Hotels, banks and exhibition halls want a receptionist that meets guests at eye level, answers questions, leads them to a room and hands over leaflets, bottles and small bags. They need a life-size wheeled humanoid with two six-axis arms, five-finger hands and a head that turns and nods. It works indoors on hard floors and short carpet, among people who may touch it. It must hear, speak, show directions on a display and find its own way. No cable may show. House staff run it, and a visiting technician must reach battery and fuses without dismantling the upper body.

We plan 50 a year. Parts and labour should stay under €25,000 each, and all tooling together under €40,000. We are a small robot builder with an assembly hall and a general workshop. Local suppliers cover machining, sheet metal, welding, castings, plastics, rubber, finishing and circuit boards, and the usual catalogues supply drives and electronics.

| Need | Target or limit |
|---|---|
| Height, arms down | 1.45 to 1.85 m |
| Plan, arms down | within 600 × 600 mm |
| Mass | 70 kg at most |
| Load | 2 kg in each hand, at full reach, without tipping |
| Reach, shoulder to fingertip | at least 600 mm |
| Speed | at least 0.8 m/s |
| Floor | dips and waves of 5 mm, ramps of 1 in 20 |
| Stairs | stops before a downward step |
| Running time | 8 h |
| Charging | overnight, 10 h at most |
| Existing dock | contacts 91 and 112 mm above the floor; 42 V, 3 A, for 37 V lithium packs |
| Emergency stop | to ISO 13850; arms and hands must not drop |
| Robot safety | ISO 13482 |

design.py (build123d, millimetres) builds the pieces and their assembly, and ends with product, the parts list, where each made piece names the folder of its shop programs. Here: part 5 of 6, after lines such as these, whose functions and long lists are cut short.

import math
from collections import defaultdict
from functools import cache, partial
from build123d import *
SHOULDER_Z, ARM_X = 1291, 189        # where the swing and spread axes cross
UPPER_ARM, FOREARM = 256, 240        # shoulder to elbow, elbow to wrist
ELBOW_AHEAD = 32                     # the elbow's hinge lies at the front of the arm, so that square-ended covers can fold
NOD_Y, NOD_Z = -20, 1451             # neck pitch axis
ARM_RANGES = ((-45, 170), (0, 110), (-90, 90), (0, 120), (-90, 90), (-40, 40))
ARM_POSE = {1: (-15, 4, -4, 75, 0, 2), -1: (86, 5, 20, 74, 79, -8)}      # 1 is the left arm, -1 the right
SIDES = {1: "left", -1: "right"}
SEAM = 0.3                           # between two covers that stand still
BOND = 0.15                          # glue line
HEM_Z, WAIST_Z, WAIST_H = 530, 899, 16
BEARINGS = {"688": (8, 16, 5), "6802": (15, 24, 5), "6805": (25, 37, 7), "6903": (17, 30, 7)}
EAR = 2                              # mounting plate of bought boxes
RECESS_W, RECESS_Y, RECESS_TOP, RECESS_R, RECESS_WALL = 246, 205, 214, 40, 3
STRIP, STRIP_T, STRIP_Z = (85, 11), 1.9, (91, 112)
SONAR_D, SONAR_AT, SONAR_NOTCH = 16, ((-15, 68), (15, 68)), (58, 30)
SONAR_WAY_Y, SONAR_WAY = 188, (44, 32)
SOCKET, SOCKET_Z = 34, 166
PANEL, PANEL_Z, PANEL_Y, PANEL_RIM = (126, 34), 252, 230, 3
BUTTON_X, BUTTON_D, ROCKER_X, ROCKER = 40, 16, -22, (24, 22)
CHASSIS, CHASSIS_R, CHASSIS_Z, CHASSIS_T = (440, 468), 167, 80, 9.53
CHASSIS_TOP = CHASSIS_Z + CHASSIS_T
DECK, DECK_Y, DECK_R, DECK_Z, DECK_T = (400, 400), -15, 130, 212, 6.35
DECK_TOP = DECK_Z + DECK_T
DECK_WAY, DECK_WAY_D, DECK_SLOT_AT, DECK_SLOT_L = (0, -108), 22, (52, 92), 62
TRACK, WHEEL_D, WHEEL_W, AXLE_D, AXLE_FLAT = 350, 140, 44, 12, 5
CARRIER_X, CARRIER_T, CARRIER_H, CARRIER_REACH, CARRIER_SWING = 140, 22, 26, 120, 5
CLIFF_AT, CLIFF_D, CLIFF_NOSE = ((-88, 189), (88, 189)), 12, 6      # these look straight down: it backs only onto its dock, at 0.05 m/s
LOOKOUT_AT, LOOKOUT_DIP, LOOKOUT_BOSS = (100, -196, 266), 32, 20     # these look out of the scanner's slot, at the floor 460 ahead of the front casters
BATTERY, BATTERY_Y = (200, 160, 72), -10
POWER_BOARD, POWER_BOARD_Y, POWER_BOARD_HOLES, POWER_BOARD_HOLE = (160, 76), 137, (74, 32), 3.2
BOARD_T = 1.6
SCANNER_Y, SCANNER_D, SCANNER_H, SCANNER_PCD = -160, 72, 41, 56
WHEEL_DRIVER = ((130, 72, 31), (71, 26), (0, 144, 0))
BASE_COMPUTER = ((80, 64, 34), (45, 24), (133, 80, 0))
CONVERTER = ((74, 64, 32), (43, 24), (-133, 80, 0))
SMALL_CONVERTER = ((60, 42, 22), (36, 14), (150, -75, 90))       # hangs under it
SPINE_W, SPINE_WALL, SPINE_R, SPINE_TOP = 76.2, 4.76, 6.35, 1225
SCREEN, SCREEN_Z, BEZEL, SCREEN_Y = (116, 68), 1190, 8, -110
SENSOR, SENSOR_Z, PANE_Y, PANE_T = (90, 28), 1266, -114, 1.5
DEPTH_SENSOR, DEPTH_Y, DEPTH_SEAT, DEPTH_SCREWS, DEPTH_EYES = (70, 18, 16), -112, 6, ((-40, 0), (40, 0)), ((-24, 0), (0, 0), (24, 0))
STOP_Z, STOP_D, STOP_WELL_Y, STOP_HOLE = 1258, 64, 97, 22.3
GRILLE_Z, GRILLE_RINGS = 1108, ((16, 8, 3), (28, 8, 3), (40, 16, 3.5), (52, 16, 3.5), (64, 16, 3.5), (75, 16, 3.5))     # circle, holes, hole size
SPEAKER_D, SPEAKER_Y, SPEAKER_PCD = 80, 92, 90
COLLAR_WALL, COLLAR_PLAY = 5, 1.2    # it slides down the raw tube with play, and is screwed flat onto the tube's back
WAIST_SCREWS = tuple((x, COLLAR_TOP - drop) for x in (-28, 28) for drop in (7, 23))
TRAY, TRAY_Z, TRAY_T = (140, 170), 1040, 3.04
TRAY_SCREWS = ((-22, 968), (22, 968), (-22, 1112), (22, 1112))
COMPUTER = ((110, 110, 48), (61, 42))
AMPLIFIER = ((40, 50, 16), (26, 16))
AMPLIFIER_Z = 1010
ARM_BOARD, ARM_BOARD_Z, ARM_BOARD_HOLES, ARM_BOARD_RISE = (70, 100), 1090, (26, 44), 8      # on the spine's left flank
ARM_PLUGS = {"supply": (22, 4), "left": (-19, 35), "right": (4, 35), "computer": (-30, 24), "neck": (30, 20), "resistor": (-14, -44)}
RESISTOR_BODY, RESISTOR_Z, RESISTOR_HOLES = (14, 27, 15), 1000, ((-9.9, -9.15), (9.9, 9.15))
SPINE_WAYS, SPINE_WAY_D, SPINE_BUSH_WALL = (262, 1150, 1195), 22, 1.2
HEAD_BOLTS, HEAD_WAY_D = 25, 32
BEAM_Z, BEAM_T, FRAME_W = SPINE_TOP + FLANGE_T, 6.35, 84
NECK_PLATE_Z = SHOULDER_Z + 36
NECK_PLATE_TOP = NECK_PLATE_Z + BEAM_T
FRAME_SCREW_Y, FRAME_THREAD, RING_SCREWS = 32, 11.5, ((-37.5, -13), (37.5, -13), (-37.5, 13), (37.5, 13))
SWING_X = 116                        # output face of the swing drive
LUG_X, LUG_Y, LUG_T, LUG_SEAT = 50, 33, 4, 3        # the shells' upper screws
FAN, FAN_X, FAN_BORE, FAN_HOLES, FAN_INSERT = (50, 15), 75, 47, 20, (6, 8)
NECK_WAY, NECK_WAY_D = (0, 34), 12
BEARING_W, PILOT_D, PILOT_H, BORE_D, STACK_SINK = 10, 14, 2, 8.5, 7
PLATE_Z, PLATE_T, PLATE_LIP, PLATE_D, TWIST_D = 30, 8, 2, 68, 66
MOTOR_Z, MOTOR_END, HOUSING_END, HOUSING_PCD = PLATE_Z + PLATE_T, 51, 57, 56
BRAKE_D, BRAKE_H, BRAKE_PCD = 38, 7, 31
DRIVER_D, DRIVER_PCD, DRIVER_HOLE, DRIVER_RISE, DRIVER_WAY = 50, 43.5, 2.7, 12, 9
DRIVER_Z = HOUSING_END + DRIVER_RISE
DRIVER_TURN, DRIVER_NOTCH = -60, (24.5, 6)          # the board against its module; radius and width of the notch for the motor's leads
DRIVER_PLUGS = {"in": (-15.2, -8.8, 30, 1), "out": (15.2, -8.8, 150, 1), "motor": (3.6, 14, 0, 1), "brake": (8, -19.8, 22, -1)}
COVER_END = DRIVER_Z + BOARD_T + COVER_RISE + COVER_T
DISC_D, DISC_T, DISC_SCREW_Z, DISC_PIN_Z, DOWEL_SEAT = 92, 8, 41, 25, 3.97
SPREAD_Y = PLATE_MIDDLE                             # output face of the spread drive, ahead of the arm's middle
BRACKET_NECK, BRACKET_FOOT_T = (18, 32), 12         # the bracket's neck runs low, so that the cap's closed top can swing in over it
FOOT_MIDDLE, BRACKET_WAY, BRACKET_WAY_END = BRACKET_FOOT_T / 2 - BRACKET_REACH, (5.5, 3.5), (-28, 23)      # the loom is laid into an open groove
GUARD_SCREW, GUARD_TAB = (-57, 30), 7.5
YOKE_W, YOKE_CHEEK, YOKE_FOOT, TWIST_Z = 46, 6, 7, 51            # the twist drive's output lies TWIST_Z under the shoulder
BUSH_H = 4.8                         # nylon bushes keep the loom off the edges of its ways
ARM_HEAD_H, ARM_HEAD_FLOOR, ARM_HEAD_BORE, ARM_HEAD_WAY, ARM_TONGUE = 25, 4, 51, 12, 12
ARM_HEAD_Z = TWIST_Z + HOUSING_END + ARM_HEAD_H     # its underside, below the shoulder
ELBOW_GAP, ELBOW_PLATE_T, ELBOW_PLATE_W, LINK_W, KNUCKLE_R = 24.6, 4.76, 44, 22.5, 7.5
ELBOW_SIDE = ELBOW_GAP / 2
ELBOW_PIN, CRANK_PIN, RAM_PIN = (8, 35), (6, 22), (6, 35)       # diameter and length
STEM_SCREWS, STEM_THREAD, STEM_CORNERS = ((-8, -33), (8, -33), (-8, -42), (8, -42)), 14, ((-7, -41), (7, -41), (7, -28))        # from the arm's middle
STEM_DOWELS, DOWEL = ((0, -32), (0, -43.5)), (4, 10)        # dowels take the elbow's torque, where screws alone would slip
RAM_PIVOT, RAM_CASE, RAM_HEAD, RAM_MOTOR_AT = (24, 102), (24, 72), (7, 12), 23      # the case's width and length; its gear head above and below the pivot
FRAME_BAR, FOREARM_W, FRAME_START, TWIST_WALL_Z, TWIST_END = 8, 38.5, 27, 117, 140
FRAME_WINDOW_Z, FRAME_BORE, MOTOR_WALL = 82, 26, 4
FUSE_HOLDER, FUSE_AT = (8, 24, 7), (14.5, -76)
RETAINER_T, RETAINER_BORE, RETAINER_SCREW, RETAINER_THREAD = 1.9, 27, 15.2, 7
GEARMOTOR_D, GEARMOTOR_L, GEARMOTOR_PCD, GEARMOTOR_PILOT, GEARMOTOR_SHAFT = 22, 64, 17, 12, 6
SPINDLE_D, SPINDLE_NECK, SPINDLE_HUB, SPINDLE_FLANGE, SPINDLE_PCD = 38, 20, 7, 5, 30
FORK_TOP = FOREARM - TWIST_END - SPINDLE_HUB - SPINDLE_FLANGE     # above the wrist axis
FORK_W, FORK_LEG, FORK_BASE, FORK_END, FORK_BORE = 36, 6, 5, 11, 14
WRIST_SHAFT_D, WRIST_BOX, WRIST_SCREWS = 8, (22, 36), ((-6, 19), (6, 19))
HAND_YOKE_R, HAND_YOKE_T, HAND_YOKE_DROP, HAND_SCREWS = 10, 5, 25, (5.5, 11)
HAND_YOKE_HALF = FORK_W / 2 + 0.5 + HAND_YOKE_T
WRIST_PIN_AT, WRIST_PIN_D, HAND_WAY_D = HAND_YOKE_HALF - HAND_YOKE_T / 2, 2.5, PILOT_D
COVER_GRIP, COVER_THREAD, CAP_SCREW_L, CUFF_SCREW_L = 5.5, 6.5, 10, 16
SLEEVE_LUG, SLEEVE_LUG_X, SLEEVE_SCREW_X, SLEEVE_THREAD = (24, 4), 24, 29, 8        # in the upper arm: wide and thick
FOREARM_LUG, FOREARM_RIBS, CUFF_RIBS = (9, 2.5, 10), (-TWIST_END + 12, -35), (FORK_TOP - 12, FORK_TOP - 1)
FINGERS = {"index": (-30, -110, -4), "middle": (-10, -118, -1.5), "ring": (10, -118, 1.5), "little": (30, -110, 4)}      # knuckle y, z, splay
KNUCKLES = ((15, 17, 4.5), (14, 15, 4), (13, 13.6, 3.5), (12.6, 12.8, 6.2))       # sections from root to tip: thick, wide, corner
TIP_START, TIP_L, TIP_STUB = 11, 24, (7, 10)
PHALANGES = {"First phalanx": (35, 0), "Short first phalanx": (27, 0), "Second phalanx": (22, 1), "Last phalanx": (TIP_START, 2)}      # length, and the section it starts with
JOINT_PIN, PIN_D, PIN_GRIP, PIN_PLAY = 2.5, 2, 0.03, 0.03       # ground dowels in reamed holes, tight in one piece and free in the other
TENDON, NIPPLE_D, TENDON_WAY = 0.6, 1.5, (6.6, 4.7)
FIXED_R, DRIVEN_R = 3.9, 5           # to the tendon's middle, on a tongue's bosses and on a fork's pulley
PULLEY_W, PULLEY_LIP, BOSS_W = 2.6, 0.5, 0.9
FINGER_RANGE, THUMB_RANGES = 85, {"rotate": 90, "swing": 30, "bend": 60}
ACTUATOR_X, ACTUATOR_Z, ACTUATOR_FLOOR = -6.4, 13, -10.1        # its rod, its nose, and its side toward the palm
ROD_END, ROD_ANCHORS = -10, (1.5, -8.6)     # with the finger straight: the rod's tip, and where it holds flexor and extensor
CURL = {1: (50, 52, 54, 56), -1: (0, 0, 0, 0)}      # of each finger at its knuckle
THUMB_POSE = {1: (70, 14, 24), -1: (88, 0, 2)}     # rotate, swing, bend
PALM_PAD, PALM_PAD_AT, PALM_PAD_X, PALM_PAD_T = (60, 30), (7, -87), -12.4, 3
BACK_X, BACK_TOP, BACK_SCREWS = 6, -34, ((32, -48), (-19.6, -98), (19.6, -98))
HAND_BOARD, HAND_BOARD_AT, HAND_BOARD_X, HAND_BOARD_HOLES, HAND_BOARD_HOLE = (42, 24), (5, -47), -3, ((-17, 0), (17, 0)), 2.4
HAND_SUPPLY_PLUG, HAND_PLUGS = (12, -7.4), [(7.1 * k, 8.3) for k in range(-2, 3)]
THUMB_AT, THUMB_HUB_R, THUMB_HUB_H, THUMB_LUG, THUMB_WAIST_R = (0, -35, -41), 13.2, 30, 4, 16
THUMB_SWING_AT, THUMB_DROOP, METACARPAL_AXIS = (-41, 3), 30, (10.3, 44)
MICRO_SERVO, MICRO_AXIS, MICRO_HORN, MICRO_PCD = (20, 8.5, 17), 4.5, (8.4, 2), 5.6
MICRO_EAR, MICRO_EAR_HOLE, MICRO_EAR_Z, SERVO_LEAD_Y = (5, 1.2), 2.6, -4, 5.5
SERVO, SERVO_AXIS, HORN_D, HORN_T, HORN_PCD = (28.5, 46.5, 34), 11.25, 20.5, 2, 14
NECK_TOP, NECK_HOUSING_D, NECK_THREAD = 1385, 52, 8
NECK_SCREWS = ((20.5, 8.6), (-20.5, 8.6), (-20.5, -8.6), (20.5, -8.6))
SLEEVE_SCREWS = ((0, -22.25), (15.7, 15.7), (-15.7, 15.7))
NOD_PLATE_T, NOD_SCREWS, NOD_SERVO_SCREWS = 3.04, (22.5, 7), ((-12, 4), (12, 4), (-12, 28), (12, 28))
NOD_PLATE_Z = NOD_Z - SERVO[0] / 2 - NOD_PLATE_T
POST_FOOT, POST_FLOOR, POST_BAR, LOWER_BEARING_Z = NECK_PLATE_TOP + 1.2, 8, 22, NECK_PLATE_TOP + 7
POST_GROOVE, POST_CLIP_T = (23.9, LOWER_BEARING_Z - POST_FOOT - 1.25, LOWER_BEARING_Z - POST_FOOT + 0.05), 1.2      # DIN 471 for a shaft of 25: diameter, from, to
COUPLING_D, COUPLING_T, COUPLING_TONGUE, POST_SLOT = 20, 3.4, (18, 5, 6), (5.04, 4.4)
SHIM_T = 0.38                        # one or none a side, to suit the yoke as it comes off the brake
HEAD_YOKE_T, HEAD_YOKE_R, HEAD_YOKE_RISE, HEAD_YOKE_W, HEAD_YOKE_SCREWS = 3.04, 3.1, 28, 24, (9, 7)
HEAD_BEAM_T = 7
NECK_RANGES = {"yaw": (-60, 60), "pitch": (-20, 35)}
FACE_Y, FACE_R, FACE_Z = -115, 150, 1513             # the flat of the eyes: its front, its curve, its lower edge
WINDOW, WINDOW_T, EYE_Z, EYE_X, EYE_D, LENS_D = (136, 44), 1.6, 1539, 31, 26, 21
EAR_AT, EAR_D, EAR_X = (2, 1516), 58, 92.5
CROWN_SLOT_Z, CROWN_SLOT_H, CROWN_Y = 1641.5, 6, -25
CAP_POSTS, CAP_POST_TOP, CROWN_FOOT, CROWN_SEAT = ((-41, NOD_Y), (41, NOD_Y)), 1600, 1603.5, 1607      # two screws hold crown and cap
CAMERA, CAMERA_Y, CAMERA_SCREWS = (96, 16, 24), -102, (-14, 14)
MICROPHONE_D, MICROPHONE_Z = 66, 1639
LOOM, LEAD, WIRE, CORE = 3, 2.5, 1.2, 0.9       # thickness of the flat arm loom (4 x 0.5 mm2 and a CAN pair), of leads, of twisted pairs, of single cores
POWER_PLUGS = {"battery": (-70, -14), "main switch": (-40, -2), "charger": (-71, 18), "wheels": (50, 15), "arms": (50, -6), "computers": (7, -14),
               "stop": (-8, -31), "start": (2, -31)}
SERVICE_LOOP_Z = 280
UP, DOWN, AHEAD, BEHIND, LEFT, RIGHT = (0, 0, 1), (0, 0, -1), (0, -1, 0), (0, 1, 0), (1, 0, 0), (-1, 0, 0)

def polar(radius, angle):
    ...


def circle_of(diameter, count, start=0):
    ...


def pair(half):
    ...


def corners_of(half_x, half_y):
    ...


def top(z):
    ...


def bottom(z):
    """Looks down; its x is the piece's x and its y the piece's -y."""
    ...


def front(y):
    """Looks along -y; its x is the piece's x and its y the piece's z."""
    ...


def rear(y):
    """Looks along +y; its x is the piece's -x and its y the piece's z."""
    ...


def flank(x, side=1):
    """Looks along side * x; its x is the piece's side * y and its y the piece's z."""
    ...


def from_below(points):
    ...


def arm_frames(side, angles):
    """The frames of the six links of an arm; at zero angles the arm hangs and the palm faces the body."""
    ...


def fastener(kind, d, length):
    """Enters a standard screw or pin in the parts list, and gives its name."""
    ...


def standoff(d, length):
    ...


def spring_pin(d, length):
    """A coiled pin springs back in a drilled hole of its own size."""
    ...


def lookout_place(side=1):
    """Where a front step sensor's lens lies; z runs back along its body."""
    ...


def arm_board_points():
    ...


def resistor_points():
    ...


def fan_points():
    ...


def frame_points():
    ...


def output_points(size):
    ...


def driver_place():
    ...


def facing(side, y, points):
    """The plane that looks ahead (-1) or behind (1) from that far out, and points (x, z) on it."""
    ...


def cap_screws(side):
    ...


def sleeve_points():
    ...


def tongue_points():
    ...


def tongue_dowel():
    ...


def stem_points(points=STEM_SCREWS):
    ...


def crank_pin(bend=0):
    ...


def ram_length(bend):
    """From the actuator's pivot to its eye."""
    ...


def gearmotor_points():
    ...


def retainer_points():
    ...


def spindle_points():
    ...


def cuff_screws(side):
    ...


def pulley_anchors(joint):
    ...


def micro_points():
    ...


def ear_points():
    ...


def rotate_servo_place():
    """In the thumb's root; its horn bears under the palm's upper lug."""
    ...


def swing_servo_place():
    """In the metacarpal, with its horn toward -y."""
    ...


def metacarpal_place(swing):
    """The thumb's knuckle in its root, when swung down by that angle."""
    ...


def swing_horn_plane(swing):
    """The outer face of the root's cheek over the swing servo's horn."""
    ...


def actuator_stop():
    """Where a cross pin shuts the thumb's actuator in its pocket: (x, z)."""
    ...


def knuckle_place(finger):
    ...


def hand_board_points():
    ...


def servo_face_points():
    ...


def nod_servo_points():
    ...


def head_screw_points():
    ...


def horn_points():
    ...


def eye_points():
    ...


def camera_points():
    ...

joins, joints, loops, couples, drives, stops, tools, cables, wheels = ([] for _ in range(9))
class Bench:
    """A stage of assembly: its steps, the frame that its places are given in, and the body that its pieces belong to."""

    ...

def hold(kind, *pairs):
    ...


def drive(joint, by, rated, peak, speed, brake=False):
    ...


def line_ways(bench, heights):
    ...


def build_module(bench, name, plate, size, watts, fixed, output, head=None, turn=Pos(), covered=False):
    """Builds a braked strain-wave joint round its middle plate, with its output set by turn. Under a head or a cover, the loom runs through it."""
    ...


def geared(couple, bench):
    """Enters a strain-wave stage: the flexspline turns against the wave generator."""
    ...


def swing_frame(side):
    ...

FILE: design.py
# ---- Trunk
def build_trunk(robot):
    skirt = robot.aside()
    band = skirt.put("Waist band")
    skirt.put_all("Fan insert", top(WAIST_Z + WAIST_H), fan_points(), 12, glue=band)
    halves = [skirt.put(half, way=way, travel=150, glue=band) for half, way in (("Front skirt", AHEAD), ("Back skirt", BEHIND))]
    skirt.put("Hem ring", Pos(0, 0, HEM_Z), way=DOWN, glue=halves)
    for side in SIDES:
        skirt.unit([("Fan frame", None), ("Fan rotor", None)], Pos(side * FAN_X, 0, WAIST_Z + WAIST_H))
    skirt.screws(4, 20, top(WAIST_Z + WAIST_H + FAN[1]), fan_points())
    robot.fit("skirt", skirt, UP, SPINE_TOP - HEM_Z + 20)
    robot.screws(4, 10, rear(SPINE_W / 2 + COLLAR_WALL), WAIST_SCREWS)
    line_ways(robot, SPINE_WAYS[1:])

    tray = robot.at(Location(front(-SPINE_W / 2)) * Pos(0, TRAY_Z))
    tray.put("Computer tray")
    tray.screws(4, 8, top(TRAY_T), [(x, z - TRAY_Z) for x, z in TRAY_SCREWS])
    tray.put("Main computer", Pos(0, 0, TRAY_T))
    tray.screws(3, 5, top(TRAY_T + EAR), corners_of(*COMPUTER[1]))
    back = robot.at(Location(rear(SPINE_W / 2)) * Pos(0, AMPLIFIER_Z))
    back.put("Amplifier")
    back.screws(3, 8, top(EAR), corners_of(*AMPLIFIER[1]))
    wall = flank(SPINE_W / 2)
    robot.put_all(standoff(3, ARM_BOARD_RISE), wall, arm_board_points())
    robot.put_all("Arm board", wall.offset(ARM_BOARD_RISE), [(0, ARM_BOARD_Z)])
    robot.screws(3, 6, wall.offset(ARM_BOARD_RISE + BOARD_T), arm_board_points())
    robot.put_all("Shunt resistor", wall, [(0, RESISTOR_Z)])
    robot.screws(3, 8, wall.offset(EAR), resistor_points())

    shoulders = robot.aside()
    shoulders.put("Shoulder beam", Pos(0, 0, BEAM_Z))
    for side, word in SIDES.items():
        name, module = f"{word} swing", shoulders.aside(swing_frame(side))
        motor, couple = build_module(module, name, "Shoulder plate", 17, 100, "trunk", f"{word} shoulder", turn=Rot(0, 0, side * ARM_POSE[side][0]), covered=True)
        shoulders.fit(name + " drive", module)
        robot.joint(name, "trunk", f"{word} shoulder", RIGHT, ARM_RANGES[0], (side * SWING_X, 0, SHOULDER_Z), ARM_POSE[side][0])
        geared(couple, module)
        drive(name, motor, 30, 54, 60, True)
    shoulders.screws(5, 16, bottom(BEAM_Z), frame_points())
    robot.fit("shoulder frame", shoulders)
    robot.screws(6, 16, top(BEAM_Z + BEAM_T), corners_of(HEAD_BOLTS, HEAD_BOLTS))

    neck = robot.aside()
    neck.put("Neck plate", Pos(0, 0, NECK_PLATE_Z))
    servo = neck.unit([("Neck servo", "trunk"), ("Neck servo horns", "neck")], Pos(0, 0, NECK_PLATE_Z), DOWN)
    neck.screws(2.5, 10, top(NECK_PLATE_TOP), servo_face_points(), "Sunk screw")
    horn = neck.at(Pos(0, 0, NECK_PLATE_Z + HORN_T), "neck")
    horn.put("Yaw coupling", travel=20)
    horn.screws(2, 5, top(COUPLING_T), horn_points(), "Pan screw", 20)
    tower = neck.aside()                         # pressed together on the bench, so that no press force reaches the servo
    housing = tower.put("Neck housing", Pos(0, 0, NECK_PLATE_TOP))
    rings = [tower.ball_bearing("6805", Pos(0, 0, z), "neck", "trunk", way) for z, way in ((LOWER_BEARING_Z, DOWN), (NECK_TOP - BEARINGS["6805"][2], UP))]
    post = tower.put("Neck post", Pos(0, 0, POST_FOOT), body="neck")
    hold("press", *[pair for inner, outer in rings for pair in ((inner, post), (outer, housing))])
    hold("snap", (tower.put("Post clip", Pos(0, 0, LOWER_BEARING_Z - POST_CLIP_T), DOWN, 12, "neck"), post))
    neck.fit("neck bearings", tower)
    neck.screws(3, 12, bottom(NECK_PLATE_Z), NECK_SCREWS)
    robot.fit("neck plate", neck)
    robot.screws(5, 16, top(NECK_PLATE_TOP), frame_points(), "Button screw")
    for side, word in SIDES.items():
        robot.put(f"{word.capitalize()} armhole ring", way=(side, 0, 0), travel=80)
        robot.at(swing_frame(side)).screws(3, 10, bottom(PLATE_Z - PLATE_LIP - 3), RING_SCREWS)

    chest = robot.aside()
    shell = chest.put("Chest shell")
    chest.put("Chest lug", way=BEHIND, travel=130, glue=shell)
    chest.put("Shell hook", Rot(0, 0, 180), BEHIND, 130, glue=shell)
    bezel = chest.put("Screen bezel", way=AHEAD, glue=shell)
    chest.put("Screen", Location(front(SCREEN_Y)) * Pos(0, SCREEN_Z), BEHIND, 130, glue=bezel)
    holder = chest.put("Sensor holder", way=BEHIND, travel=130, glue=shell)
    chest.put_all("Sensor window", front(PANE_Y), [(0, SENSOR_Z)], glue=holder)
    sensor = chest.at(Location(front(DEPTH_Y)) * Pos(0, SENSOR_Z))
    sensor.put("Depth sensor", way=DOWN, travel=130)
    sensor.screws(2.2, 6.5, bottom(-DEPTH_SEAT - EAR), DEPTH_SCREWS, "Tapping screw")
    robot.fit("chest", chest, AHEAD, 130)
    back = robot.aside()
    shell = back.put("Back shell")
    for piece in ("Back lug", "Shell hook", "Button well", "Speaker ring"):
        back.put(piece, way=AHEAD, travel=130, glue=shell)
    stop = back.at(Location(rear(STOP_WELL_Y)) * Pos(0, STOP_Z))
    stop.unit([("Stop switch", None), ("Stop button", None)])
    stop.put("Stop switch nut", Pos(0, 0, -3), DOWN)
    speaker = back.at(Location(rear(SPEAKER_Y)) * Pos(0, GRILLE_Z))
    speaker.put("Speaker", way=DOWN)
    speaker.screws(2.9, 9.5, bottom(-2), circle_of(SPEAKER_PCD, 4, 45), "Tapping screw")
    robot.fit("back", back, BEHIND, 130)
    robot.screws(3, 8, top(NECK_PLATE_TOP + LUG_SEAT), corners_of(LUG_X, LUG_Y), "Button screw")
    collar = robot.aside()
    collar.put("Neck sleeve", glue=collar.put("Collar"))
    robot.fit("collar", collar, UP, 120)
    robot.screws(3, 8, top(NECK_TOP + 3), SLEEVE_SCREWS)
    drive(robot.joint("neck yaw", "trunk", "neck", UP, NECK_RANGES["yaw"], (0, 0, NECK_TOP - 20)), servo, 1, 4, 90)


# ---- Head
def build_head(robot):
    nod = robot.aside(body="neck")
    servo = nod.unit([("Neck servo", "neck"), ("Neck servo horns", "head")], Location(Plane((-SERVO[2] / 2, NOD_Y, NOD_Z), DOWN, RIGHT)))
    nod.put("Nod plate", Pos(0, 0, NOD_PLATE_Z), DOWN)
    nod.screws(2.5, 6, bottom(NOD_PLATE_Z), nod_servo_points(), "Sunk screw")
    robot.fit("nod servo", nod)
    robot.at(body="neck").screws(3, 8, top(NOD_PLATE_Z + NOD_PLATE_T), corners_of(*NOD_SCREWS), "Button screw")
    robot = robot.at(body="head")
    axis, horns = robot.at(Pos(0, NOD_Y, NOD_Z)), [flank(side * (SERVO[2] / 2 + HORN_T), side) for side in SIDES]
    for horn in horns:
        axis.put_all("Horn shim", horn, [(0, 0)], 10)
    axis.put("Head yoke")
    for horn in horns:
        axis.screws(2, 5, horn.offset(SHIM_T + HEAD_YOKE_T), horn_points())
    drive(robot.joint("neck pitch", "neck", "head", LEFT, NECK_RANGES["pitch"], (0, NOD_Y, NOD_Z)), servo, 1, 4, 60)

    head = robot.aside()
    shell = head.put("Head shell")
    head.put("Stereo camera", Pos(0, CAMERA_Y, EYE_Z - CAMERA[2] / 2), path=[(0, 40, 0), (0, 0, 130)])
    head.screws(2.9, 9.5, top(EYE_Z - CAMERA[2] / 2 + 4), camera_points(), "Tapping screw")
    window = head.put("Eye window", way=AHEAD, glue=shell)
    head.put_all("Eye ring", front(FACE_Y + 8.3), eye_points(), glue=window)
    head.put("Mouth", way=AHEAD, glue=shell)
    for side in SIDES:
        head.put_all("Ear disc", flank(side * (EAR_X - 1.5), side), [(side * EAR_AT[0], EAR_AT[1])], glue=shell)
    robot.fit("head", head, UP, 130)
    robot.screws(3, 10, top(NOD_Z + HEAD_YOKE_RISE + HEAD_BEAM_T), head_screw_points())
    hat = robot.aside()
    cap = hat.put("Head cap")
    hat.put("Visor band", way=DOWN, glue=cap)
    robot.fit("head cap", hat)
    robot.put("Microphone array", Pos(0, CROWN_Y, MICROPHONE_Z + BOND), glue=cap)
    crown = robot.aside()
    crown.put("Crown grille", way=DOWN, glue=crown.put("Crown"))
    robot.fit("crown", crown)
    robot.screws(2.9, 16, top(CROWN_SEAT), CAP_POSTS, "Tapping screw", 60)


# ---- Hand
def rod_lift(bend):
    return DRIVEN_R * math.radians(bend)


def wrap(radius, y, z, start, end):
    """Stations of a tendon round a joint at z, from one angle to another."""
    steps, way = math.ceil(abs(end - start) / 60), math.copysign(1, end - start)
    turns = [polar(1, start + (end - start) * k / steps) for k in range(steps + 1)]
    return [((radius * c, y, z + radius * s), (-way * s, 0, way * c)) for c, s in turns]


def tendon(bench, first, last, stations):
    """From a nipple on the first body, along the bench's own, to one on the last."""
    through = on(bench.at(body=first), stations[0]) + on(bench, *stations[1:-1]) + on(bench.at(body=last), stations[-1])
    cables.append({"d": TENDON, "finish": "steel", "through": through})


def build_digit(root, name, side, bend, limit, chain, actuator, actuator_way):
    """A finger or the thumb on its knuckle. The actuator's rod turns the first phalanx by two tendons; two more cross over in each phalanx, from the
    piece before it to the one after, and bend that with it. side: where the pins come from."""
    pusher, share, boss = f"{name} actuator", FIXED_R / DRIVEN_R, (TENDON_WAY[1] - BOSS_W) / 2
    case, ram, *newtons = actuator
    unit = root.step([root.copy(case), root.copy(ram, Pos(ACTUATOR_X, 0, rod_lift(bend)), pusher)], actuator_way, 50)
    root.joint(name, root.body, pusher, UP, (0, rod_lift(limit)), (ACTUATOR_X, 0, ACTUATOR_Z), rod_lift(bend), "slide")
    drive(name, unit, *newtons, 8)
    for z, way, angle in zip(ROD_ANCHORS, (DOWN, UP), pulley_anchors(0)):
        tendon(root, pusher, f"{name} phalanx 1", [((-DRIVEN_R, 0, z + rod_lift(bend)), way), *wrap(DRIVEN_R, 0, 0, 180, angle - bend)])
    bench, driver, ratio = root, name, 1 / rod_lift(1)
    for k, piece in enumerate(chain, 1):
        body, (length, joint) = f"{name} phalanx {k}", PHALANGES[piece]
        across, bone = KNUCKLES[joint][1] // 2 * 2, bench.at(Rot(0, bend, 0), body)
        segment = bone.put(piece, way=LEFT, travel=30)
        bone.put(fastener("Pin", JOINT_PIN, across), front(across / 2), (0, side, 0), across + 1.5, press=segment)
        bench.joint(body, bench.body, body, BEHIND, (0, limit), now=bend)
        couples.append({"follows": body, "drive": driver, "ratio": round(ratio, 4), "cable": True})
        if k < len(chain):
            cross = math.degrees(math.asin((FIXED_R + DRIVEN_R) / length))
            for y, leaves, meets, angle in zip((boss, -boss), (-cross, 180 + cross), (180 - cross, cross), pulley_anchors(k)):
                tendon(bone, bench.body, f"{name} phalanx {k + 1}", wrap(FIXED_R, y, 0, 90 + bend, leaves) + wrap(DRIVEN_R, 0, -length, meets, angle - share * bend))
        bench, driver, ratio, bend, limit = bone.at(Pos(0, 0, -length)), body, share, share * bend, share * limit
    bone.put("Fingertip", bottom(-TIP_START), DOWN, 20, glue=segment)


LONG_FINGER = ("First phalanx", "Second phalanx", "Last phalanx")
SHORT_FINGER = ("Short first phalanx", *LONG_FINGER[1:])
FINGER_DRIVE, THUMB_DRIVE = ("Finger actuator", "Actuator rod", 100, 150), ("Thumb actuator", "Thumb actuator rod", 60, 90)       # rated and stall force


def hand_board_place(side):
    """In both hands the actuators' plugs lie toward the fingers."""
    return Location(flank(HAND_BOARD_X)) * Pos(side * HAND_BOARD_AT[0], HAND_BOARD_AT[1]) * Rot(0, 0, 180)


def build_hand(hand, side):
    """The right hand is the left one mirrored, with the same fingers and thumb."""
    word = SIDES[side]

    def own(place):
        plane, flip = Plane(Location(place)), lambda v: (v.X, side * v.Y, v.Z)
        return Location(Plane(flip(plane.origin), flip(plane.x_dir), flip(plane.z_dir)))

    def points_on(plane, points):
        return [own(Location(plane) * Pos(p)) for p in points]

    def screws(kind, d, length, plane, points):
        way = tuple(Plane(own(plane)).z_dir)
        hand.step([hand.copy(fastener(kind, d, length), place) for place in points_on(plane, points)], way, length + 8)

    palm = hand.put(f"{word.capitalize()} palm")
    rotate, swing, bend = THUMB_POSE[side]
    hub, root_body, bone_body = own(Pos(THUMB_AT)), f"{word} thumb root", f"{word} thumb"
    thumb = hand.aside(own(Pos(THUMB_AT) * Rot(0, 0, 90 - rotate)), root_body)
    bone = thumb.aside(metacarpal_place(swing), bone_body)
    metacarpal = bone.put("Thumb metacarpal")
    swinger = bone.step([bone.copy("Thumb servo", swing_servo_place()), thumb.copy("Thumb servo horn", metacarpal_place(0) * swing_servo_place())], AHEAD, 30)
    bone.at(swing_servo_place()).screws(2.2, 6.5, top(MICRO_EAR_Z), ear_points(), "Tapping screw")
    build_digit(bone, f"{word} thumb bend", 1, bend, THUMB_RANGES["bend"], SHORT_FINGER[::2], THUMB_DRIVE, UP)
    bone.put_all(fastener("Pin", PIN_D, 16), front(8), [actuator_stop()], 20, press=metacarpal)
    root = thumb.put("Thumb root")
    turner = thumb.step([thumb.copy("Thumb servo", rotate_servo_place()), hand.copy("Thumb servo horn", hub * rotate_servo_place())], UP, 30)
    thumb.at(rotate_servo_place()).screws(2.2, 6.5, top(MICRO_EAR_Z), ear_points(), "Tapping screw", 20)
    thumb.fit(f"{word} thumb", bone, tuple(-Plane(metacarpal_place(swing)).z_dir), 50)
    thumb.screws(1.6, 4, swing_horn_plane(0), micro_points(), travel=16)
    thumb.put_all(fastener("Pin", PIN_D, 12), front(-MICRO_SERVO[2] / 2), [THUMB_SWING_AT], 16, press=root)
    hand.fit(f"{word} thumb and root", thumb, (-1, -side, 0), 60)
    x, y, z = THUMB_AT
    lug = THUMB_HUB_H / 2 + SEAM
    screws("Screw", 1.6, 4, top(z + lug + 2.2), [(x + u, y + v) for u, v in micro_points()])
    hand.put(fastener("Pin", PIN_D, 10), own(Pos(x, y, z - lug - THUMB_LUG)), press=palm, path=[(0, 0, -11.5), (30, 0, 0)])
    drive(hand.joint(f"{word} thumb rotate", hand.body, root_body, (0, 0, -side), (0, THUMB_RANGES["rotate"]), (x, side * y, z), rotate), turner[::-1], 0.1, 0.6, 120)
    drive(thumb.joint(f"{word} thumb swing", root_body, bone_body, AHEAD, (0, THUMB_RANGES["swing"]), (THUMB_SWING_AT[0], 0, THUMB_SWING_AT[1]), swing), swinger[::-1], 0.1, 0.6, 120)

    for finger in ("middle", "ring", "index", "little"):
        curl, outward = CURL[side][list(FINGERS).index(finger)], side * (1 if FINGERS[finger][0] > 0 else -1)
        chain = LONG_FINGER if finger in ("middle", "ring") else SHORT_FINGER
        build_digit(hand.at(own(knuckle_place(finger))), f"{word} {finger} finger", outward, curl, FINGER_RANGE, chain, FINGER_DRIVE, LEFT)
    hand.put("Hand board", hand_board_place(side), LEFT)
    screws("Tapping screw", 2.2, 6.5, flank(HAND_BOARD_X + BOARD_T), hand_board_points())
    hand.put(f"{word.capitalize()} hand back", way=LEFT)
    screws("Tapping screw", 2.2, 9.5, flank(BACK_X + 3), BACK_SCREWS)
    hand.put("Palm pad", own(Location(flank(PALM_PAD_X, -1)) * Pos(-PALM_PAD_AT[0], PALM_PAD_AT[1])), RIGHT, 8, glue=palm)
    yoke = hand.put("Hand yoke")
    hand.screws(2.9, 13, top(HAND_YOKE_T - HAND_YOKE_DROP), corners_of(*HAND_SCREWS), "Tapping screw")
    hand.put("Large cable bush", Pos(0, 0, -HAND_YOKE_DROP), press=yoke)
    tools.append({"on": palm, "at": hand.point((-35, 0, -85)), "payload_kg": 2})
    return yoke


# ---- Arm
def elbow_place():
    """On the upper arm."""
    return Pos(0, -ELBOW_AHEAD, -UPPER_ARM) * Location(flank(0))


def ram_place(bend):
    """The actuator's case in the elbow, pointing at the crank's pin."""
    reach = Vector(RAM_PIVOT) - Vector(crank_pin(bend))
    return Pos(RAM_PIVOT) * Rot(0, 0, -math.degrees(math.atan2(reach.X, reach.Y)))


def build_elbow(arm, side, upper, fore):
    """arm stands on the upper arm's frame. The actuator pushes the link's crank down to bend the elbow."""
    word, bend, dowel = SIDES[side], ARM_POSE[side][3], fastener("Pin", *DOWEL)
    name, case, rod = f"{word} elbow", f"{word} elbow actuator", f"{word} elbow rod"
    elbow, plates, outer = arm.at(elbow_place(), upper), [], ELBOW_SIDE + ELBOW_PLATE_T

    def pin(size, at, held_by):
        elbow.put(fastener("Pin", *size), Pos(*at, -size[1] / 2), travel=size[1] + 5, body=fore if size is CRANK_PIN else upper, press=held_by)

    for face, on_face in ((top(outer), list), (bottom(-outer), from_below)):
        plates.append(elbow.put("Elbow plate", Pos(0, 0, min(face.origin.Z, ELBOW_SIDE)), AHEAD, 20))
        elbow.put_all(dowel, face.offset(-DOWEL[1]), on_face(tongue_dowel()), 12, press=plates[-1])
        elbow.screws(4, 16, face, on_face(tongue_points()), "Button screw")
    ram = elbow.at(ram_place(bend))
    actuator = ram.step([ram.copy("Elbow actuator", body=case), ram.copy("Elbow actuator rod", Pos(0, -ram_length(bend)), rod)], LEFT, 70)
    pin(RAM_PIN, RAM_PIVOT, plates)
    arm.put("Upper arm cover", path=[(0, -6.4, -4), (0, 0, -230)])
    arm.screws(3, 10, bottom(-ARM_HEAD_Z - SLEEVE_LUG[1]), sleeve_points(), travel=130)

    knuckle = elbow.aside(Rot(0, 0, -bend), fore)
    link = knuckle.put("Elbow link")
    for face in (top(LINK_W / 2), bottom(-LINK_W / 2)):
        knuckle.put_all("Elbow bush", face, [(0, 0)], 10, press=link)
    knuckle.put_all(dowel, bottom(DOWEL[1] / 2 - LINK_W / 2), from_below(stem_points(STEM_DOWELS)), 12, press=link)
    elbow.fit(f"{word} elbow link", knuckle, AHEAD, 60)
    pin(ELBOW_PIN, (0, 0), plates)
    pin(CRANK_PIN, crank_pin(bend), link)
    elbow.joint(name, upper, fore, DOWN, ARM_RANGES[3], now=bend)
    ram.joint(case, upper, case)
    ram.joint(rod, case, rod, AHEAD, [ram_length(end) for end in ARM_RANGES[3]], (0, -RAM_CASE[1], 0), ram_length(bend), "slide")
    loops.append({"between": [rod, fore], "at": elbow.point((*crank_pin(bend), 0)), "axis": elbow.way(UP)})
    drive(name, actuator, 12, 25, 90, True)         # on the shortest lever; the speed holds on the longest


def build_forearm(arm, side, frames, fore):
    word, pose = SIDES[side], ARM_POSE[side]
    cuff, palm = f"{word} cuff", f"{word} hand"
    lower = Bench(frames[3], fore)
    frame = lower.put("Forearm frame")
    lower.put_all("Forearm fuse", flank(-FOREARM_W / 2, -1), [(-FUSE_AT[0], FUSE_AT[1])], 10, glue=frame)
    motor = lower.step([lower.copy("Twist motor", Pos(0, 0, -TWIST_WALL_Z)), Bench(frames[4], cuff).copy("Twist motor shaft", Pos(0, 0, -TWIST_WALL_Z))], UP, 100)
    lower.screws(2.5, 8, bottom(-TWIST_WALL_Z - MOTOR_WALL), gearmotor_points(), "Button screw", 30)
    width = BEARINGS["6903"][2]
    turning = Bench(frames[4] * Pos(0, 0, -TWIST_END), cuff)
    spindle = turning.put("Twist spindle")
    turning.step([lower.copy("Bearing retainer", Pos(0, 0, -TWIST_END - RETAINER_T))], UP, 30)
    rings = [turning.ball_bearing("6903", Pos(0, 0, z), cuff, fore, UP, 30) for z in (0, width)]
    hold("snap", (turning.put("Spindle clip", Pos(0, 0, 2 * width), travel=10), spindle))
    lower.fit(f"{word} spindle", turning, DOWN, 40)
    lower.screws(2.5, 8, bottom(-TWIST_END - RETAINER_T), from_below(retainer_points()[1::2]), "Button screw", 20)
    hold("press", *[pair for inner, outer in rings for pair in ((inner, spindle), (outer, frame))])
    group, lower = lower, Bench(frames[3], fore, arm.steps)
    lower.fit(f"{word} forearm", group, RIGHT)
    lower.screws(4, 20, flank(-FOREARM_W / 2, -1), STEM_SCREWS, "Button screw")
    lower.put("Forearm cover", way=DOWN, travel=180)
    lower.screws(2.5, 10, bottom(-TWIST_END - RETAINER_T - FOREARM_LUG[1]), from_below(retainer_points()[::2]), "Button screw", 20)
    drive(lower.joint(f"{word} forearm twist", fore, cuff, (0, 0, -side), ARM_RANGES[4], (0, 0, width - TWIST_END), pose[4]), motor, 3, 5, 120)

    wrist, half = Bench(frames[4] * Pos(0, 0, -FOREARM), cuff, arm.steps), FORK_W / 2
    fork = wrist.put("Wrist fork", way=DOWN)
    wrist.screws(3, 10, bottom(FORK_TOP - FORK_BASE), spindle_points())
    motor = wrist.step([wrist.copy("Wrist motor"), wrist.copy("Wrist motor output", Rot(0, side * pose[5], 0) * Rot(90, 0, 0), palm)], LEFT)
    wrist.screws(3, 10, front(-half), WRIST_SCREWS, "Sunk screw")
    rings = [wrist.ball_bearing("688", wall.offset(-BEARINGS["688"][2]), palm, cuff, way) for wall, way in ((front(-half), AHEAD), (rear(half), BEHIND))]
    sleeve_end = wrist.at(Pos(0, 0, FOREARM))
    sleeve_end.put("Cuff", way=DOWN, travel=120)
    for way in (-1, 1):
        sleeve_end.screws(2.5, CUFF_SCREW_L, *cuff_screws(way), "Sunk screw")
    hand = Bench(frames[5] * Rot(0, 0, 90 - 90 * side), palm)
    yoke = build_hand(hand, side)
    for cheek in (front(HAND_YOKE_HALF - HAND_YOKE_T), rear(HAND_YOKE_T - HAND_YOKE_HALF)):
        hand.put_all("Wrist shim", cheek, [(0, 0)], 10)
    wrist.fit(f"{word} hand", hand, DOWN)
    axle = Bench(frames[5], palm, arm.steps)
    shaft = axle.put("Wrist shaft", Rot(90, 0, 0), BEHIND)
    pins = [(way * WRIST_PIN_AT, 0) for way in (1, -1)]
    for pin in axle.step([axle.copy(spring_pin(WRIST_PIN_D, 2 * HAND_YOKE_R), Location(flank(-HAND_YOKE_R)) * Pos(p)) for p in pins], (-side, 0, 0), 30):
        hold("press", (pin, yoke), (pin, shaft))
    hold("press", *[(outer, fork) for _, outer in rings])
    drive(wrist.joint(f"{word} wrist", cuff, palm, (0, side, 0), ARM_RANGES[5], now=pose[5]), motor, 3, 5, 120)

def build_arm(robot, side):
    """Both arms have the same pieces but for their caps; the right shoulder is the left one turned end for end."""
    word, pose, frames = SIDES[side], ARM_POSE[side], arm_frames(side, ARM_POSE[side])
    shoulder, yoke_body, upper, fore = (f"{word} {link}" for link in ("shoulder", "yoke", "upper arm", "forearm"))
    half_turn = Rot(0, 0, 90 - 90 * side)
    root, yoke = Bench(frames[0] * half_turn, shoulder, robot.steps), Bench(frames[1] * half_turn, yoke_body, robot.steps)
    flange = root.at(flank(SWING_X - ARM_X))
    disc = flange.put("Shoulder disc")
    flange.screws(4, 14, top(DISC_T), output_points(17), "Sunk screw")
    flange.put_all(fastener("Pin", 4, 12), top(2), pair(DISC_PIN_Z), press=disc)
    flange.put("Large cable bush", Pos(0, 0, DISC_T - BUSH_H), travel=10, press=disc)
    name, module = f"{word} spread", root.aside(Plane((0, -SPREAD_Y, 0), LEFT, BEHIND))
    motor, couple = build_module(module, name, "Shoulder bracket", 17, 100, shoulder, yoke_body, turn=Rot(0, 0, -pose[1]))
    root.fit(name + " drive", module, LEFT)
    flange.screws(5, 20, top(DISC_T + BRACKET_FOOT_T), pair(DISC_SCREW_Z), "Button screw")
    root.put("Shoulder guard", path=[(0, 6, 0), (14, 0, 0), (0, 0, 80)])
    root.screws(3, 8, *facing(1, PLATE_T / 2 + PLATE_LIP, [GUARD_SCREW]), "Button screw")
    root.joint(name, shoulder, yoke_body, AHEAD, ARM_RANGES[1], now=pose[1])
    geared(couple, module)
    drive(name, motor, 30, 54, 60, True)

    arm = Bench(frames[2], upper)
    name, module = f"{word} upper twist", arm.at(bottom(-TWIST_Z))
    motor, couple = build_module(module, name, "Twist plate", 14, 50, upper, yoke_body, "Arm head", Rot(0, 0, -side * pose[2]))
    arm.joint(name, yoke_body, upper, (0, 0, -side), ARM_RANGES[2], (0, 0, -TWIST_Z - 5), pose[2])
    geared(couple, module)
    drive(name, motor, 12, 28, 90, True)
    build_elbow(arm, side, upper, fore)
    on_arm = Bench(yoke.frame, yoke_body, arm.steps)
    on_arm.put("Large cable bush", Pos(0, 0, YOKE_FOOT - TWIST_Z - BUSH_H), press=on_arm.put("Shoulder yoke"), travel=10)
    on_arm.screws(3, 12, top(YOKE_FOOT - TWIST_Z), output_points(14), "Sunk screw")
    build_forearm(arm, side, frames, fore)
    yoke.fit(f"{word} arm", arm, path=[(0, -4, 0), (0, 0, -80), (150, 0, 0)])
    yoke.screws(4, 12, front(-SPREAD_Y - YOKE_CHEEK), output_points(17), "Sunk screw")
    yoke.put(f"{word.capitalize()} shoulder cap", path=[(4.3, 0.2 * side, 0), (0, 0, 120)])
    yoke.screws(2.5, CAP_SCREW_L, *cap_screws(side), "Sunk screw")


# ================================================================ Cables
def on(bench, *stations):
    """Stations (point, heading) of a cable on one body."""
    return [[bench.body, bench.point(at), bench.way(tuple(Vector(way).normalized()))] for at, way in stations]


def cable(d, *stretches, colour="black"):
    cables.append({"d": d, "finish": f"{colour} rubber", "through": [station for stretch in stretches for station in stretch]})


def twin(across, *stretches, d=CORE, colours=("red", "black")):
    """Two cores side by side, each that far across from the middle; a third lies between them."""
    for way, colour in zip((1, -1, 0), colours):
        shift = Vector(across) * way
        cable(d, [[body, [round(v, 4) for v in Vector(at) + shift], heading] for stretch in stretches for body, at, heading in stretch], colour=colour)


def plug(name, way=UP, shift=0):
    x, y = POWER_PLUGS[name]
    return (x + shift, POWER_BOARD_Y + y, CHASSIS_TOP + 8 + BOARD_T), way


def through_deck(x, way=UP):
    return (x, DECK_SLOT_AT[1], DECK_Z + DECK_T / 2), way


def converter_lead(along, way):
    """On the inner side of the converter that hangs under the deck."""
    (_, wide, high), _, (x, y, _) = SMALL_CONVERTER
    return (x - wide / 2, y + along, DECK_Z - high / 2), way


def at_driver(board, name, d, way):
    """The stations at a driver board's plug, of a cable that leaves it (1) or comes in (-1)."""
    x, y, angle, face = DRIVER_PLUGS[name]
    z, out = BOARD_T / 2 + face * (BOARD_T + d) / 2, Vector(polar(1, angle))
    return on(board, *[(Vector(x, y, z) + out * far, out * way) for far in (0, 4)[::way]])


def at_arm_board(name, way):
    y, z = ARM_PLUGS[name]
    return (SPINE_W / 2 + ARM_BOARD_RISE + BOARD_T, y, ARM_BOARD_Z + z), way


def wire_base(trunk):
    lay = lambda d, *stations, colour="black": cable(d, on(trunk, *stations), colour=colour)
    driver_y, box_x = WHEEL_DRIVER[2][1] - WHEEL_DRIVER[0][1] / 2, BASE_COMPUTER[2][0] - BASE_COMPUTER[0][0] / 2
    box_front, box_back = (BASE_COMPUTER[2][1] + way * BASE_COMPUTER[0][1] / 2 for way in (-1, 1))
    converter_x, behind_deck = CONVERTER[2][0] + CONVERTER[0][0] / 2, DECK_Y + DECK[1] / 2 + 8
    lay(7, ((-80, BATTERY_Y + BATTERY[1] / 2 + 2, 145), BEHIND), plug("battery", DOWN), colour="red")
    for d, name, x, way, deep, colour in ((5, "main switch", ROCKER_X, -1, 18, "red"), (LEAD, "start", BUTTON_X, 1, 20, "black")):
        out = x + way * 32          # a loop over the wheel driver lets the base shell lift
        lay(d, plug(name), ((out, behind_deck, 200), UP), ((out, behind_deck, PANEL_Z), UP), ((out, 165, SERVICE_LOOP_Z), AHEAD), ((out, 115, SERVICE_LOOP_Z), AHEAD),
            (((out + x) / 2, 99, SERVICE_LOOP_Z), (-way, 0, 0)), ((x, 115, SERVICE_LOOP_Z), BEHIND), ((x, 150, SERVICE_LOOP_Z), BEHIND), ((x, PANEL_Y - deep, PANEL_Z), BEHIND), colour=colour)
    lay(5, ((0, RECESS_Y - 16, SOCKET_Z), AHEAD), ((-30, 160, 158), (-1, -0.2, -0.5)), plug("charger", DOWN))
    for z, shift in zip(STRIP_Z, (5, 9)):
        lay(2, ((0, RECESS_Y - 1, z + 0.5), AHEAD), ((-10, 185, z + 14), (-1, -1, 1)), ((-42, 163, z + 34), (-1, -0.4, 0)), plug("charger", DOWN, shift))
    lay(5, plug("wheels"), ((30, DECK_SLOT_AT[1] - 2, 195), UP), ((30, DECK_SLOT_AT[1] - 2, DECK_TOP), UP), ((30, driver_y, DECK_TOP + 18), BEHIND), colour="red")
    lay(5, plug("arms"), ((0, 112, 160), (-1, -0.4, 0.4)), through_deck(-68), ((converter_x, DECK_SLOT_AT[1], 243), RIGHT), colour="red")
    lay(4, plug("computers"), ((10, 70, 188), AHEAD), ((30, -50, 188), (0.5, -1, 0)), converter_lead(-12, LEFT), colour="red")
    lay(LOOM, converter_lead(3, RIGHT), ((86, -35, 195), (-0.3, 1, 0)), ((62, 55, 188), BEHIND), through_deck(60), ((box_x, 92, 246), LEFT))
    lay(LEAD, ((110, box_back, 236), BEHIND), ((WHEEL_DRIVER[0][0] / 2, WHEEL_DRIVER[2][1], 236), RIGHT), colour="green")
    lay(LEAD, ((0, SCANNER_Y + SCANNER_D / 2, 227), BEHIND), ((0, DECK_WAY[1], 212), DOWN), ((25, -80, 190), (0.5, 1, 0)), ((68, 65, 190), BEHIND), through_deck(68), ((box_x, 92, 236), LEFT))
    for side, (x, y) in zip((-1, 1), CLIFF_AT):
        lay(LEAD, ((x, y, CHASSIS_Z + 36), UP), ((side * 66, 168, 182), (-side, -1, 0.4)), ((50 + 3 * side, 118, 190), AHEAD), through_deck(50 + 3 * side), ((box_x, 80, 243 + 3 * side), LEFT))
    for side in SIDES:              # a loop in each lets the base shell lift
        eye, x, lane = lookout_place(side), side * LOOKOUT_AT[0], 137 + 23 * side
        loop = [(eye.offset(CLIFF_NOSE + 36).origin, eye.z_dir), ((x, -130, 291), (0, 1, -0.2)), ((x, -90, 286), BEHIND), ((x, 10, 286), BEHIND), ((x + side * 15, 25, 286), (side, 0, 0)), ((x + side * 30, 10, 286), AHEAD),
                ((x + side * 30, -50, 281), AHEAD)]
        across = [((145, -65, 278), LEFT)] if side > 0 else [((-95, -85, 274), LEFT), ((80, -85, 274), LEFT)]
        lay(LEAD, *loop, *across, ((lane, -50, 272), BEHIND), ((lane, 15, 252), (0, 1, -0.5)), ((lane, box_front, 240), BEHIND))
    for side, (x, z) in zip((-1, 1), SONAR_AT):
        lay(WIRE, ((x, RECESS_Y - 10, z + 4), AHEAD), ((x, SONAR_WAY_Y, CHASSIS_Z), UP), ((x, SONAR_WAY_Y - 3, 105), (0, -0.3, 1)), ((x + 20, 155, 150), (0.3, -1, 1)),
            ((73 + side, 98, DECK_Z), UP), ((box_x, 102, 230 + side), LEFT))
    for side, word in SIDES.items():
        carrier, axle_end = trunk.at(body=f"{word} wheel carrier"), CARRIER_X - CARRIER_T / 2
        cable(4, on(trunk, ((side * 40, driver_y, DECK_TOP + 16), AHEAD), through_deck(side * 40, DOWN), ((side * 76, 76, 194), (side, -1, -0.2)), ((side * 90, 25, 190), (side * 0.6, -1, -0.1)),
                    ((side * (axle_end - 13), 0, 150), DOWN)),
              on(carrier, ((side * (axle_end - 13), 0, WHEEL_D / 2 + 13), DOWN), ((side * axle_end, 0, WHEEL_D / 2), (side, 0, 0))))


def wire_trunk(trunk):
    lay = lambda d, *stations, colour="black": cable(d, on(trunk, *stations), colour=colour)
    low, middle, high = SPINE_WAYS
    wall, computer_y, computer_z = SPINE_W / 2, -SPINE_W / 2 - TRAY_T - COMPUTER[0][2] / 2, TRAY_Z + COMPUTER[0][1] / 2
    port = lambda x, way=UP, dy=0: ((x, computer_y + dy, computer_z), way)
    into_spine = lambda x, dz: [((x, wall, low + dz), AHEAD), ((x, 12, low + dz + 26), UP)]
    to_computer = lambda x, dz: [((x, -12, middle + dz - 26), UP), ((x, -wall, middle + dz), AHEAD), port(x, DOWN, -2 * dz)]
    from_computer = lambda x, dz, lane: [port(5 * x, UP, 6), ((x, -wall - 22, high + dz - 22), UP), ((x, -wall, high + dz), BEHIND), ((x, lane, SPINE_TOP), UP), ((x, lane, BEAM_Z + BEAM_T), UP)]
    from_arm_board = lambda name, x, dz: [at_arm_board(name, LEFT), ((68 + dz, ARM_PLUGS[name][0] + 4, 1150), (0, 0.3, 1)), ((46, 54 + dz, high - 8), (-1, 0.4, 0.3)), ((x, wall, high + dz), AHEAD),
                                          ((x, 5, SPINE_TOP), UP), ((x, 5, BEAM_Z + BEAM_T), UP)]
    box_x = BASE_COMPUTER[2][0] - BASE_COMPUTER[0][0] / 2
    lay(5, converter_lead(-4, RIGHT), ((40, -40, 186), (-1, 0.6, 0)), ((-4, -12, DECK_Z), UP), *to_computer(-4, 0))
    lay(4, ((box_x, 54, 244), RIGHT), ((40, 62, low), (-1, 0, 0)), *into_spine(5, 0), *to_computer(4, 0), colour="blue")
    twin((1.25, 0, 0), on(trunk, plug("stop", shift=1.25), ((-4, 65, 185), AHEAD), ((0, 18, DECK_Z), UP), ((0, 20, high - 30), UP), ((0, 12, SPINE_TOP), UP), ((0, 12, BEAM_Z + BEAM_T), UP),
                  ((0, 30, STOP_Z), BEHIND), ((0, STOP_WELL_Y - 36, STOP_Z), BEHIND)), d=2, colours=("yellow", "yellow"))
    lay(LOOM, port(-32), ((-32, -80, SCREEN_Z - 15), (0, -1, 1)), ((-32, SCREEN_Y + 12, SCREEN_Z - 8), AHEAD))
    lay(LOOM, port(32), ((32, -68, SENSOR_Z - 30), UP), ((28, DEPTH_Y + DEPTH_SENSOR[2], SENSOR_Z), AHEAD))
    lay(LEAD, ((30, computer_y, TRAY_Z - COMPUTER[0][1] / 2), DOWN), ((56, -45, 945), (0.3, 1, 0)), ((53, 37, 952), (-0.5, 1, 0.4)), ((8, wall + 9, AMPLIFIER_Z - AMPLIFIER[0][1] / 2), UP))
    lay(LEAD, ((0, wall + 9, AMPLIFIER_Z + AMPLIFIER[0][1] / 2), UP), ((0, SPEAKER_Y - 28, GRILLE_Z - 24), UP))
    for side in SIDES:
        twin((0.5, 0, 0), on(trunk, ((side * FAN_X, -FAN[0] / 2, WAIST_Z + WAIST_H + FAN[1] / 2), AHEAD), ((side * 48, computer_y - 12, TRAY_Z - COMPUTER[0][1] / 2), UP)))
        board, hole = trunk.at(swing_frame(side) * driver_place()), Vector(*DRIVER_PLUGS["in"][:2]).normalized() * 5
        cable(LOOM, on(trunk, *from_arm_board(SIDES[side], 6 * side, 3 * side), ((20 * side, 2, SHOULDER_Z - 16), (side * 0.4, 0, 1))),
              on(board, ((hole.X, hole.Y, COVER_END - DRIVER_Z), DOWN)), at_driver(board, "in", LOOM, -1))

    # The arms' supply, the computer's buses and the shunt resistor meet on the arm board
    lay(5, ((CONVERTER[2][0] + CONVERTER[0][0] / 2, 82, 238), LEFT), ((-40, 76, low), (1, -0.3, 0)), *into_spine(-3, 0), ((0, 12, middle - 26), UP), ((0, wall, middle), BEHIND),
        ((38, 56, middle - 6), (1, 0, -0.3)), ((72, 36, 1118), (0.2, -0.6, -1)), at_arm_board("supply", RIGHT), colour="red")
    lay(LEAD, port(46), ((56, -50, 1140), (0.3, 1, 0)), ((64, -32, 1126), DOWN), at_arm_board("computer", RIGHT), colour="green")
    for way in (1, -1):
        (x, y, z), _ = at_arm_board("resistor", LEFT)
        end = RESISTOR_Z + way * (RESISTOR_BODY[1] / 2 + 8)
        lay(1.6, ((x, y + 1.25 - 1.25 * way, z), LEFT), ((64, y / 2 - 6 + 6 * way, (z + end) / 2), DOWN), ((wall + RESISTOR_BODY[2] / 2, 0, end), RIGHT))

    # Up the neck, and a quarter turn round the post as slack for the yaw
    neck, head = trunk.at(body="neck"), trunk.at(body="head")
    up_neck = lambda x: [((x, NECK_WAY[1], NECK_PLATE_Z), UP), ((x, NECK_WAY[1], NECK_TOP + 3), UP)]
    cable(LOOM, on(trunk, *from_computer(0, 3, -3), ((2, 22, SHOULDER_Z), (0, 0.6, 1)), *up_neck(2), ((20, 20, NECK_TOP + 20), (0.7, -0.7, 0.1))),
          on(neck, ((29, 2, NECK_TOP + 29), (0.2, -0.8, 1)), ((31, -6, NOD_PLATE_Z), (0, -0.3, 1)), ((28, NOD_Y, NOD_Z), (0, -1, 1))),
          on(head, ((28, -40, NOD_Z + 28), (0, -0.6, 1)), ((32, -62, EYE_Z - 4), (0, -1, 0.6)), ((32, CAMERA_Y + CAMERA[1], EYE_Z), AHEAD)))
    cable(LEAD, on(trunk, *from_arm_board("neck", 0, 0), ((0, -8, SHOULDER_Z - 20), (0, -0.5, 1)), ((0, -24, NECK_PLATE_Z - SERVO[2]), UP)))
    cable(LEAD, on(trunk, ((-3, SERVO_AXIS, NECK_PLATE_Z - 24), BEHIND), *up_neck(-2), ((-20, 20, NECK_TOP + 20), (-0.7, -0.7, 0.1))),
          on(neck, ((-29, 6, NECK_TOP + 30), (-0.2, -0.5, 1)), ((-31, 4, NOD_PLATE_Z + 4), UP), ((-SERVO[2] / 2, 8, NOD_Z), LEFT)))
    cable(LEAD, on(head, ((-32, CAMERA_Y + 8, EYE_Z + CAMERA[2] / 2), UP), ((-16, -60, 1590), (0.4, 1, 0.8)), ((0, CROWN_Y, MICROPHONE_Z - 14), UP), ((0, CROWN_Y, MICROPHONE_Z + BOND), UP)))
    for x, z in eye_points():
        twin((0, 0, 1), on(head, ((x + math.copysign(12, x), CAMERA_Y, z), AHEAD), ((x + math.copysign(12, x), FACE_Y + 8.3, z), AHEAD)))


def wire_module(board):
    """The leads of motor and brake, about the module's board."""
    out, below = -DRIVER_TURN, HOUSING_END - DRIVER_Z
    for k, colour in zip((-1, 0, 1), ("orange", "yellow", "blue")):
        lane = lambda radius, z: ((*Vector(polar(radius, out)) + Vector(polar(1.5 * k, out + 90)),)[:2] + (z,), UP)
        x, y, *_ = DRIVER_PLUGS["motor"]
        cable(1.4, on(board, lane(DRIVER_PCD / 2, MOTOR_END - DRIVER_Z), lane(DRIVER_PCD / 2, below), lane(DRIVER_NOTCH[0] - 1, BOARD_T),
                      ((x + 9, y + 2 * k + 1, 4), (-0.6, -1, -0.3)), ((x, y + 2 * k - 1, BOARD_T + 0.7), RIGHT)), colour=colour)
    twin(board.way((0.2, -0.45, 0)), on(board, ((*polar(BRAKE_D / 2, 322), below + 4), (*polar(1, 322), 0.5))), at_driver(board, "brake", CORE, -1))


def over_grip(name, way):
    """The arch that a loom makes between a driver's plug and the grip in its board, toward the plug (1) or toward the grip (-1)."""
    out = Vector(*DRIVER_PLUGS[name][:2]).normalized()
    return [((0, 0, 0), (0, 0, way)), ((0, 0, BOARD_T + 1), (0, 0, way)), (out * 4 + Vector(0, 0, 7), out * way)][::way]


def wire_arm(side):
    """Each loom runs from one board's plug to the next one's; it is threaded with bare crimps, which then click into their housing."""
    word, frames, half_turn = SIDES[side], arm_frames(side, ARM_POSE[side]), Rot(0, 0, 90 - 90 * side)
    shoulder, yoke = Bench(frames[0] * half_turn, f"{word} shoulder"), Bench(frames[1] * half_turn, f"{word} yoke")
    upper, fore, cuff, hand = (Bench(frame, f"{word} {link}") for frame, link in zip(frames[2:], ("upper arm", "forearm", "cuff", "hand")))
    swing, spread = Bench(swing_frame(side) * driver_place(), "trunk"), shoulder.at(Plane((0, -SPREAD_Y, 0), LEFT, BEHIND)).at(driver_place())
    twist, elbow = upper.at(bottom(-TWIST_Z)).at(driver_place()), upper.at(elbow_place())
    ram = elbow.at(ram_place(ARM_POSE[side][3]), f"{word} elbow actuator")
    for board in (swing, spread, twist):
        wire_module(board)

    # Through the swing drive's bore and the bracket to the spread drive; from its axis through the twist drive's bore to the elbow
    back, disc = DRIVER_Z + BOARD_T - SPREAD_Y + LOOM / 2, SWING_X - ARM_X
    groove, neck = PLATE_T / 2 + PLATE_LIP - BRACKET_WAY[1] + LOOM / 2, -BRACKET_WAY_END[1]
    cable(LOOM, at_driver(swing, "out", LOOM, 1), on(swing, *over_grip("out", -1)),
          on(shoulder, ((disc, 1, 1), (1, 0.3, 0)), ((FOOT_MIDDLE - 8, groove, 1), LEFT), ((FOOT_MIDDLE, groove, -7), DOWN), ((FOOT_MIDDLE, groove, neck + 8), DOWN),
             ((FOOT_MIDDLE + 8, groove, neck), LEFT), ((-38, groove, neck), LEFT), ((-29, 13, neck + 1), BEHIND), ((-31, back - 10, -14), (0, 1, 1)), ((-24, back + 2, 4), (1, 0.1, 0.8)),
             ((-6, back + 1, 7), (1, 0, -0.5)), ((-3, back, -1), (-0.6, 0, -1))), at_driver(spread, "in", LOOM, -1))
    cable(LOOM, at_driver(spread, "out", LOOM, 1), on(shoulder, ((1, back + 3, 0), DOWN)),
          on(yoke, ((0, back + 3, -24), DOWN), ((0, back - 13, -38), AHEAD), ((0, 11, -38), AHEAD), ((0, 0, -TWIST_Z + PILOT_H), DOWN)),
          on(twist, *over_grip("in", 1)), at_driver(twist, "in", LOOM, -1))
    way_in = Vector(*DRIVER_PLUGS["out"][:2]).normalized() * 3
    cable(LOOM, at_driver(twist, "out", LOOM, 1), on(twist, ((way_in.X, way_in.Y, HOUSING_END + ARM_HEAD_H - ARM_HEAD_FLOOR - DRIVER_Z + 1), UP)),
          on(ram, ((ELBOW_AHEAD - RAM_PIVOT[0], RAM_HEAD[0], 0), AHEAD)))

    # From the actuator's second plug through a plate's window, and close behind the elbow's axis to the forearm
    fuse_x, (fuse_y, fuse_z), fuse_half = -FOREARM_W / 2 - FUSE_HOLDER[2] / 2, FUSE_AT, FUSE_HOLDER[1] / 2
    beside = -ELBOW_SIDE - ELBOW_PLATE_T - LOOM
    cable(LOOM, on(ram, ((10, -30, -8), (0, -0.4, -1))), on(elbow, ((29, 54, beside), (-0.4, -1, 0)), ((14, -2, beside), (-0.2, -1, 0))),
          on(fore, ((beside - 3, -15, -19), (-0.2, 0.5, -1)), ((-25, 3, -42), (0, 0.7, -1)), ((fuse_x, fuse_y, fuse_z + fuse_half), DOWN)))
    cable(LEAD, on(fore, ((fuse_x, fuse_y, fuse_z - fuse_half), DOWN), ((fuse_x, 7, -101), (0.3, -1, -0.2)), ((-10.2, 4, -101), LEFT)))

    # Half a turn round the spindle as slack for the twist; round the wrist's gearbox into the hand
    turn, r, low = -side * ARM_POSE[side][4], SPINDLE_D / 2 + 6, -TWIST_END - SPINDLE_HUB - 1.5
    sense = -side
    winding = [((*polar(r, angle), low), (*polar(sense, angle + 90), 0)) for angle in (180 + sense * 45, 180 + (sense * 180 + turn) / 2, turn - sense * 45)]
    cable(LEAD, on(fore, ((-GEARMOTOR_D / 2, 0, -96), RIGHT), ((-r, 0, -110), DOWN), ((-r, 0, low + 16), DOWN), *winding[:2]),
          on(Bench(frames[3], cuff.body), winding[2]), on(cuff, ((r - 2, 0, low - 16), DOWN), ((r - 2, 0, 62 - FOREARM), DOWN), ((GEARMOTOR_D / 2, 0, 50 - FOREARM), RIGHT)))
    beside, palm = WRIST_BOX[0] / 2 + LEAD / 2, hand.at(Rot(0, 0, 90 - 90 * side))
    cable(LEAD, on(cuff, ((side * beside, 0, 20 - FOREARM), DOWN), ((side * (beside + 0.6), 0, -7 - FOREARM), (-0.2 * side, 0, -1))),
          on(palm, ((1, 0, 4 - HAND_YOKE_DROP), (-0.2, 0, -1)), ((1.2, -1, -31), (0, -0.3, -1))), on(palm.at(hand_board_place(side)), ((*HAND_SUPPLY_PLUG, BOARD_T + LEAD / 2), (4, 1, 0))))
    wire_hand(palm, side)
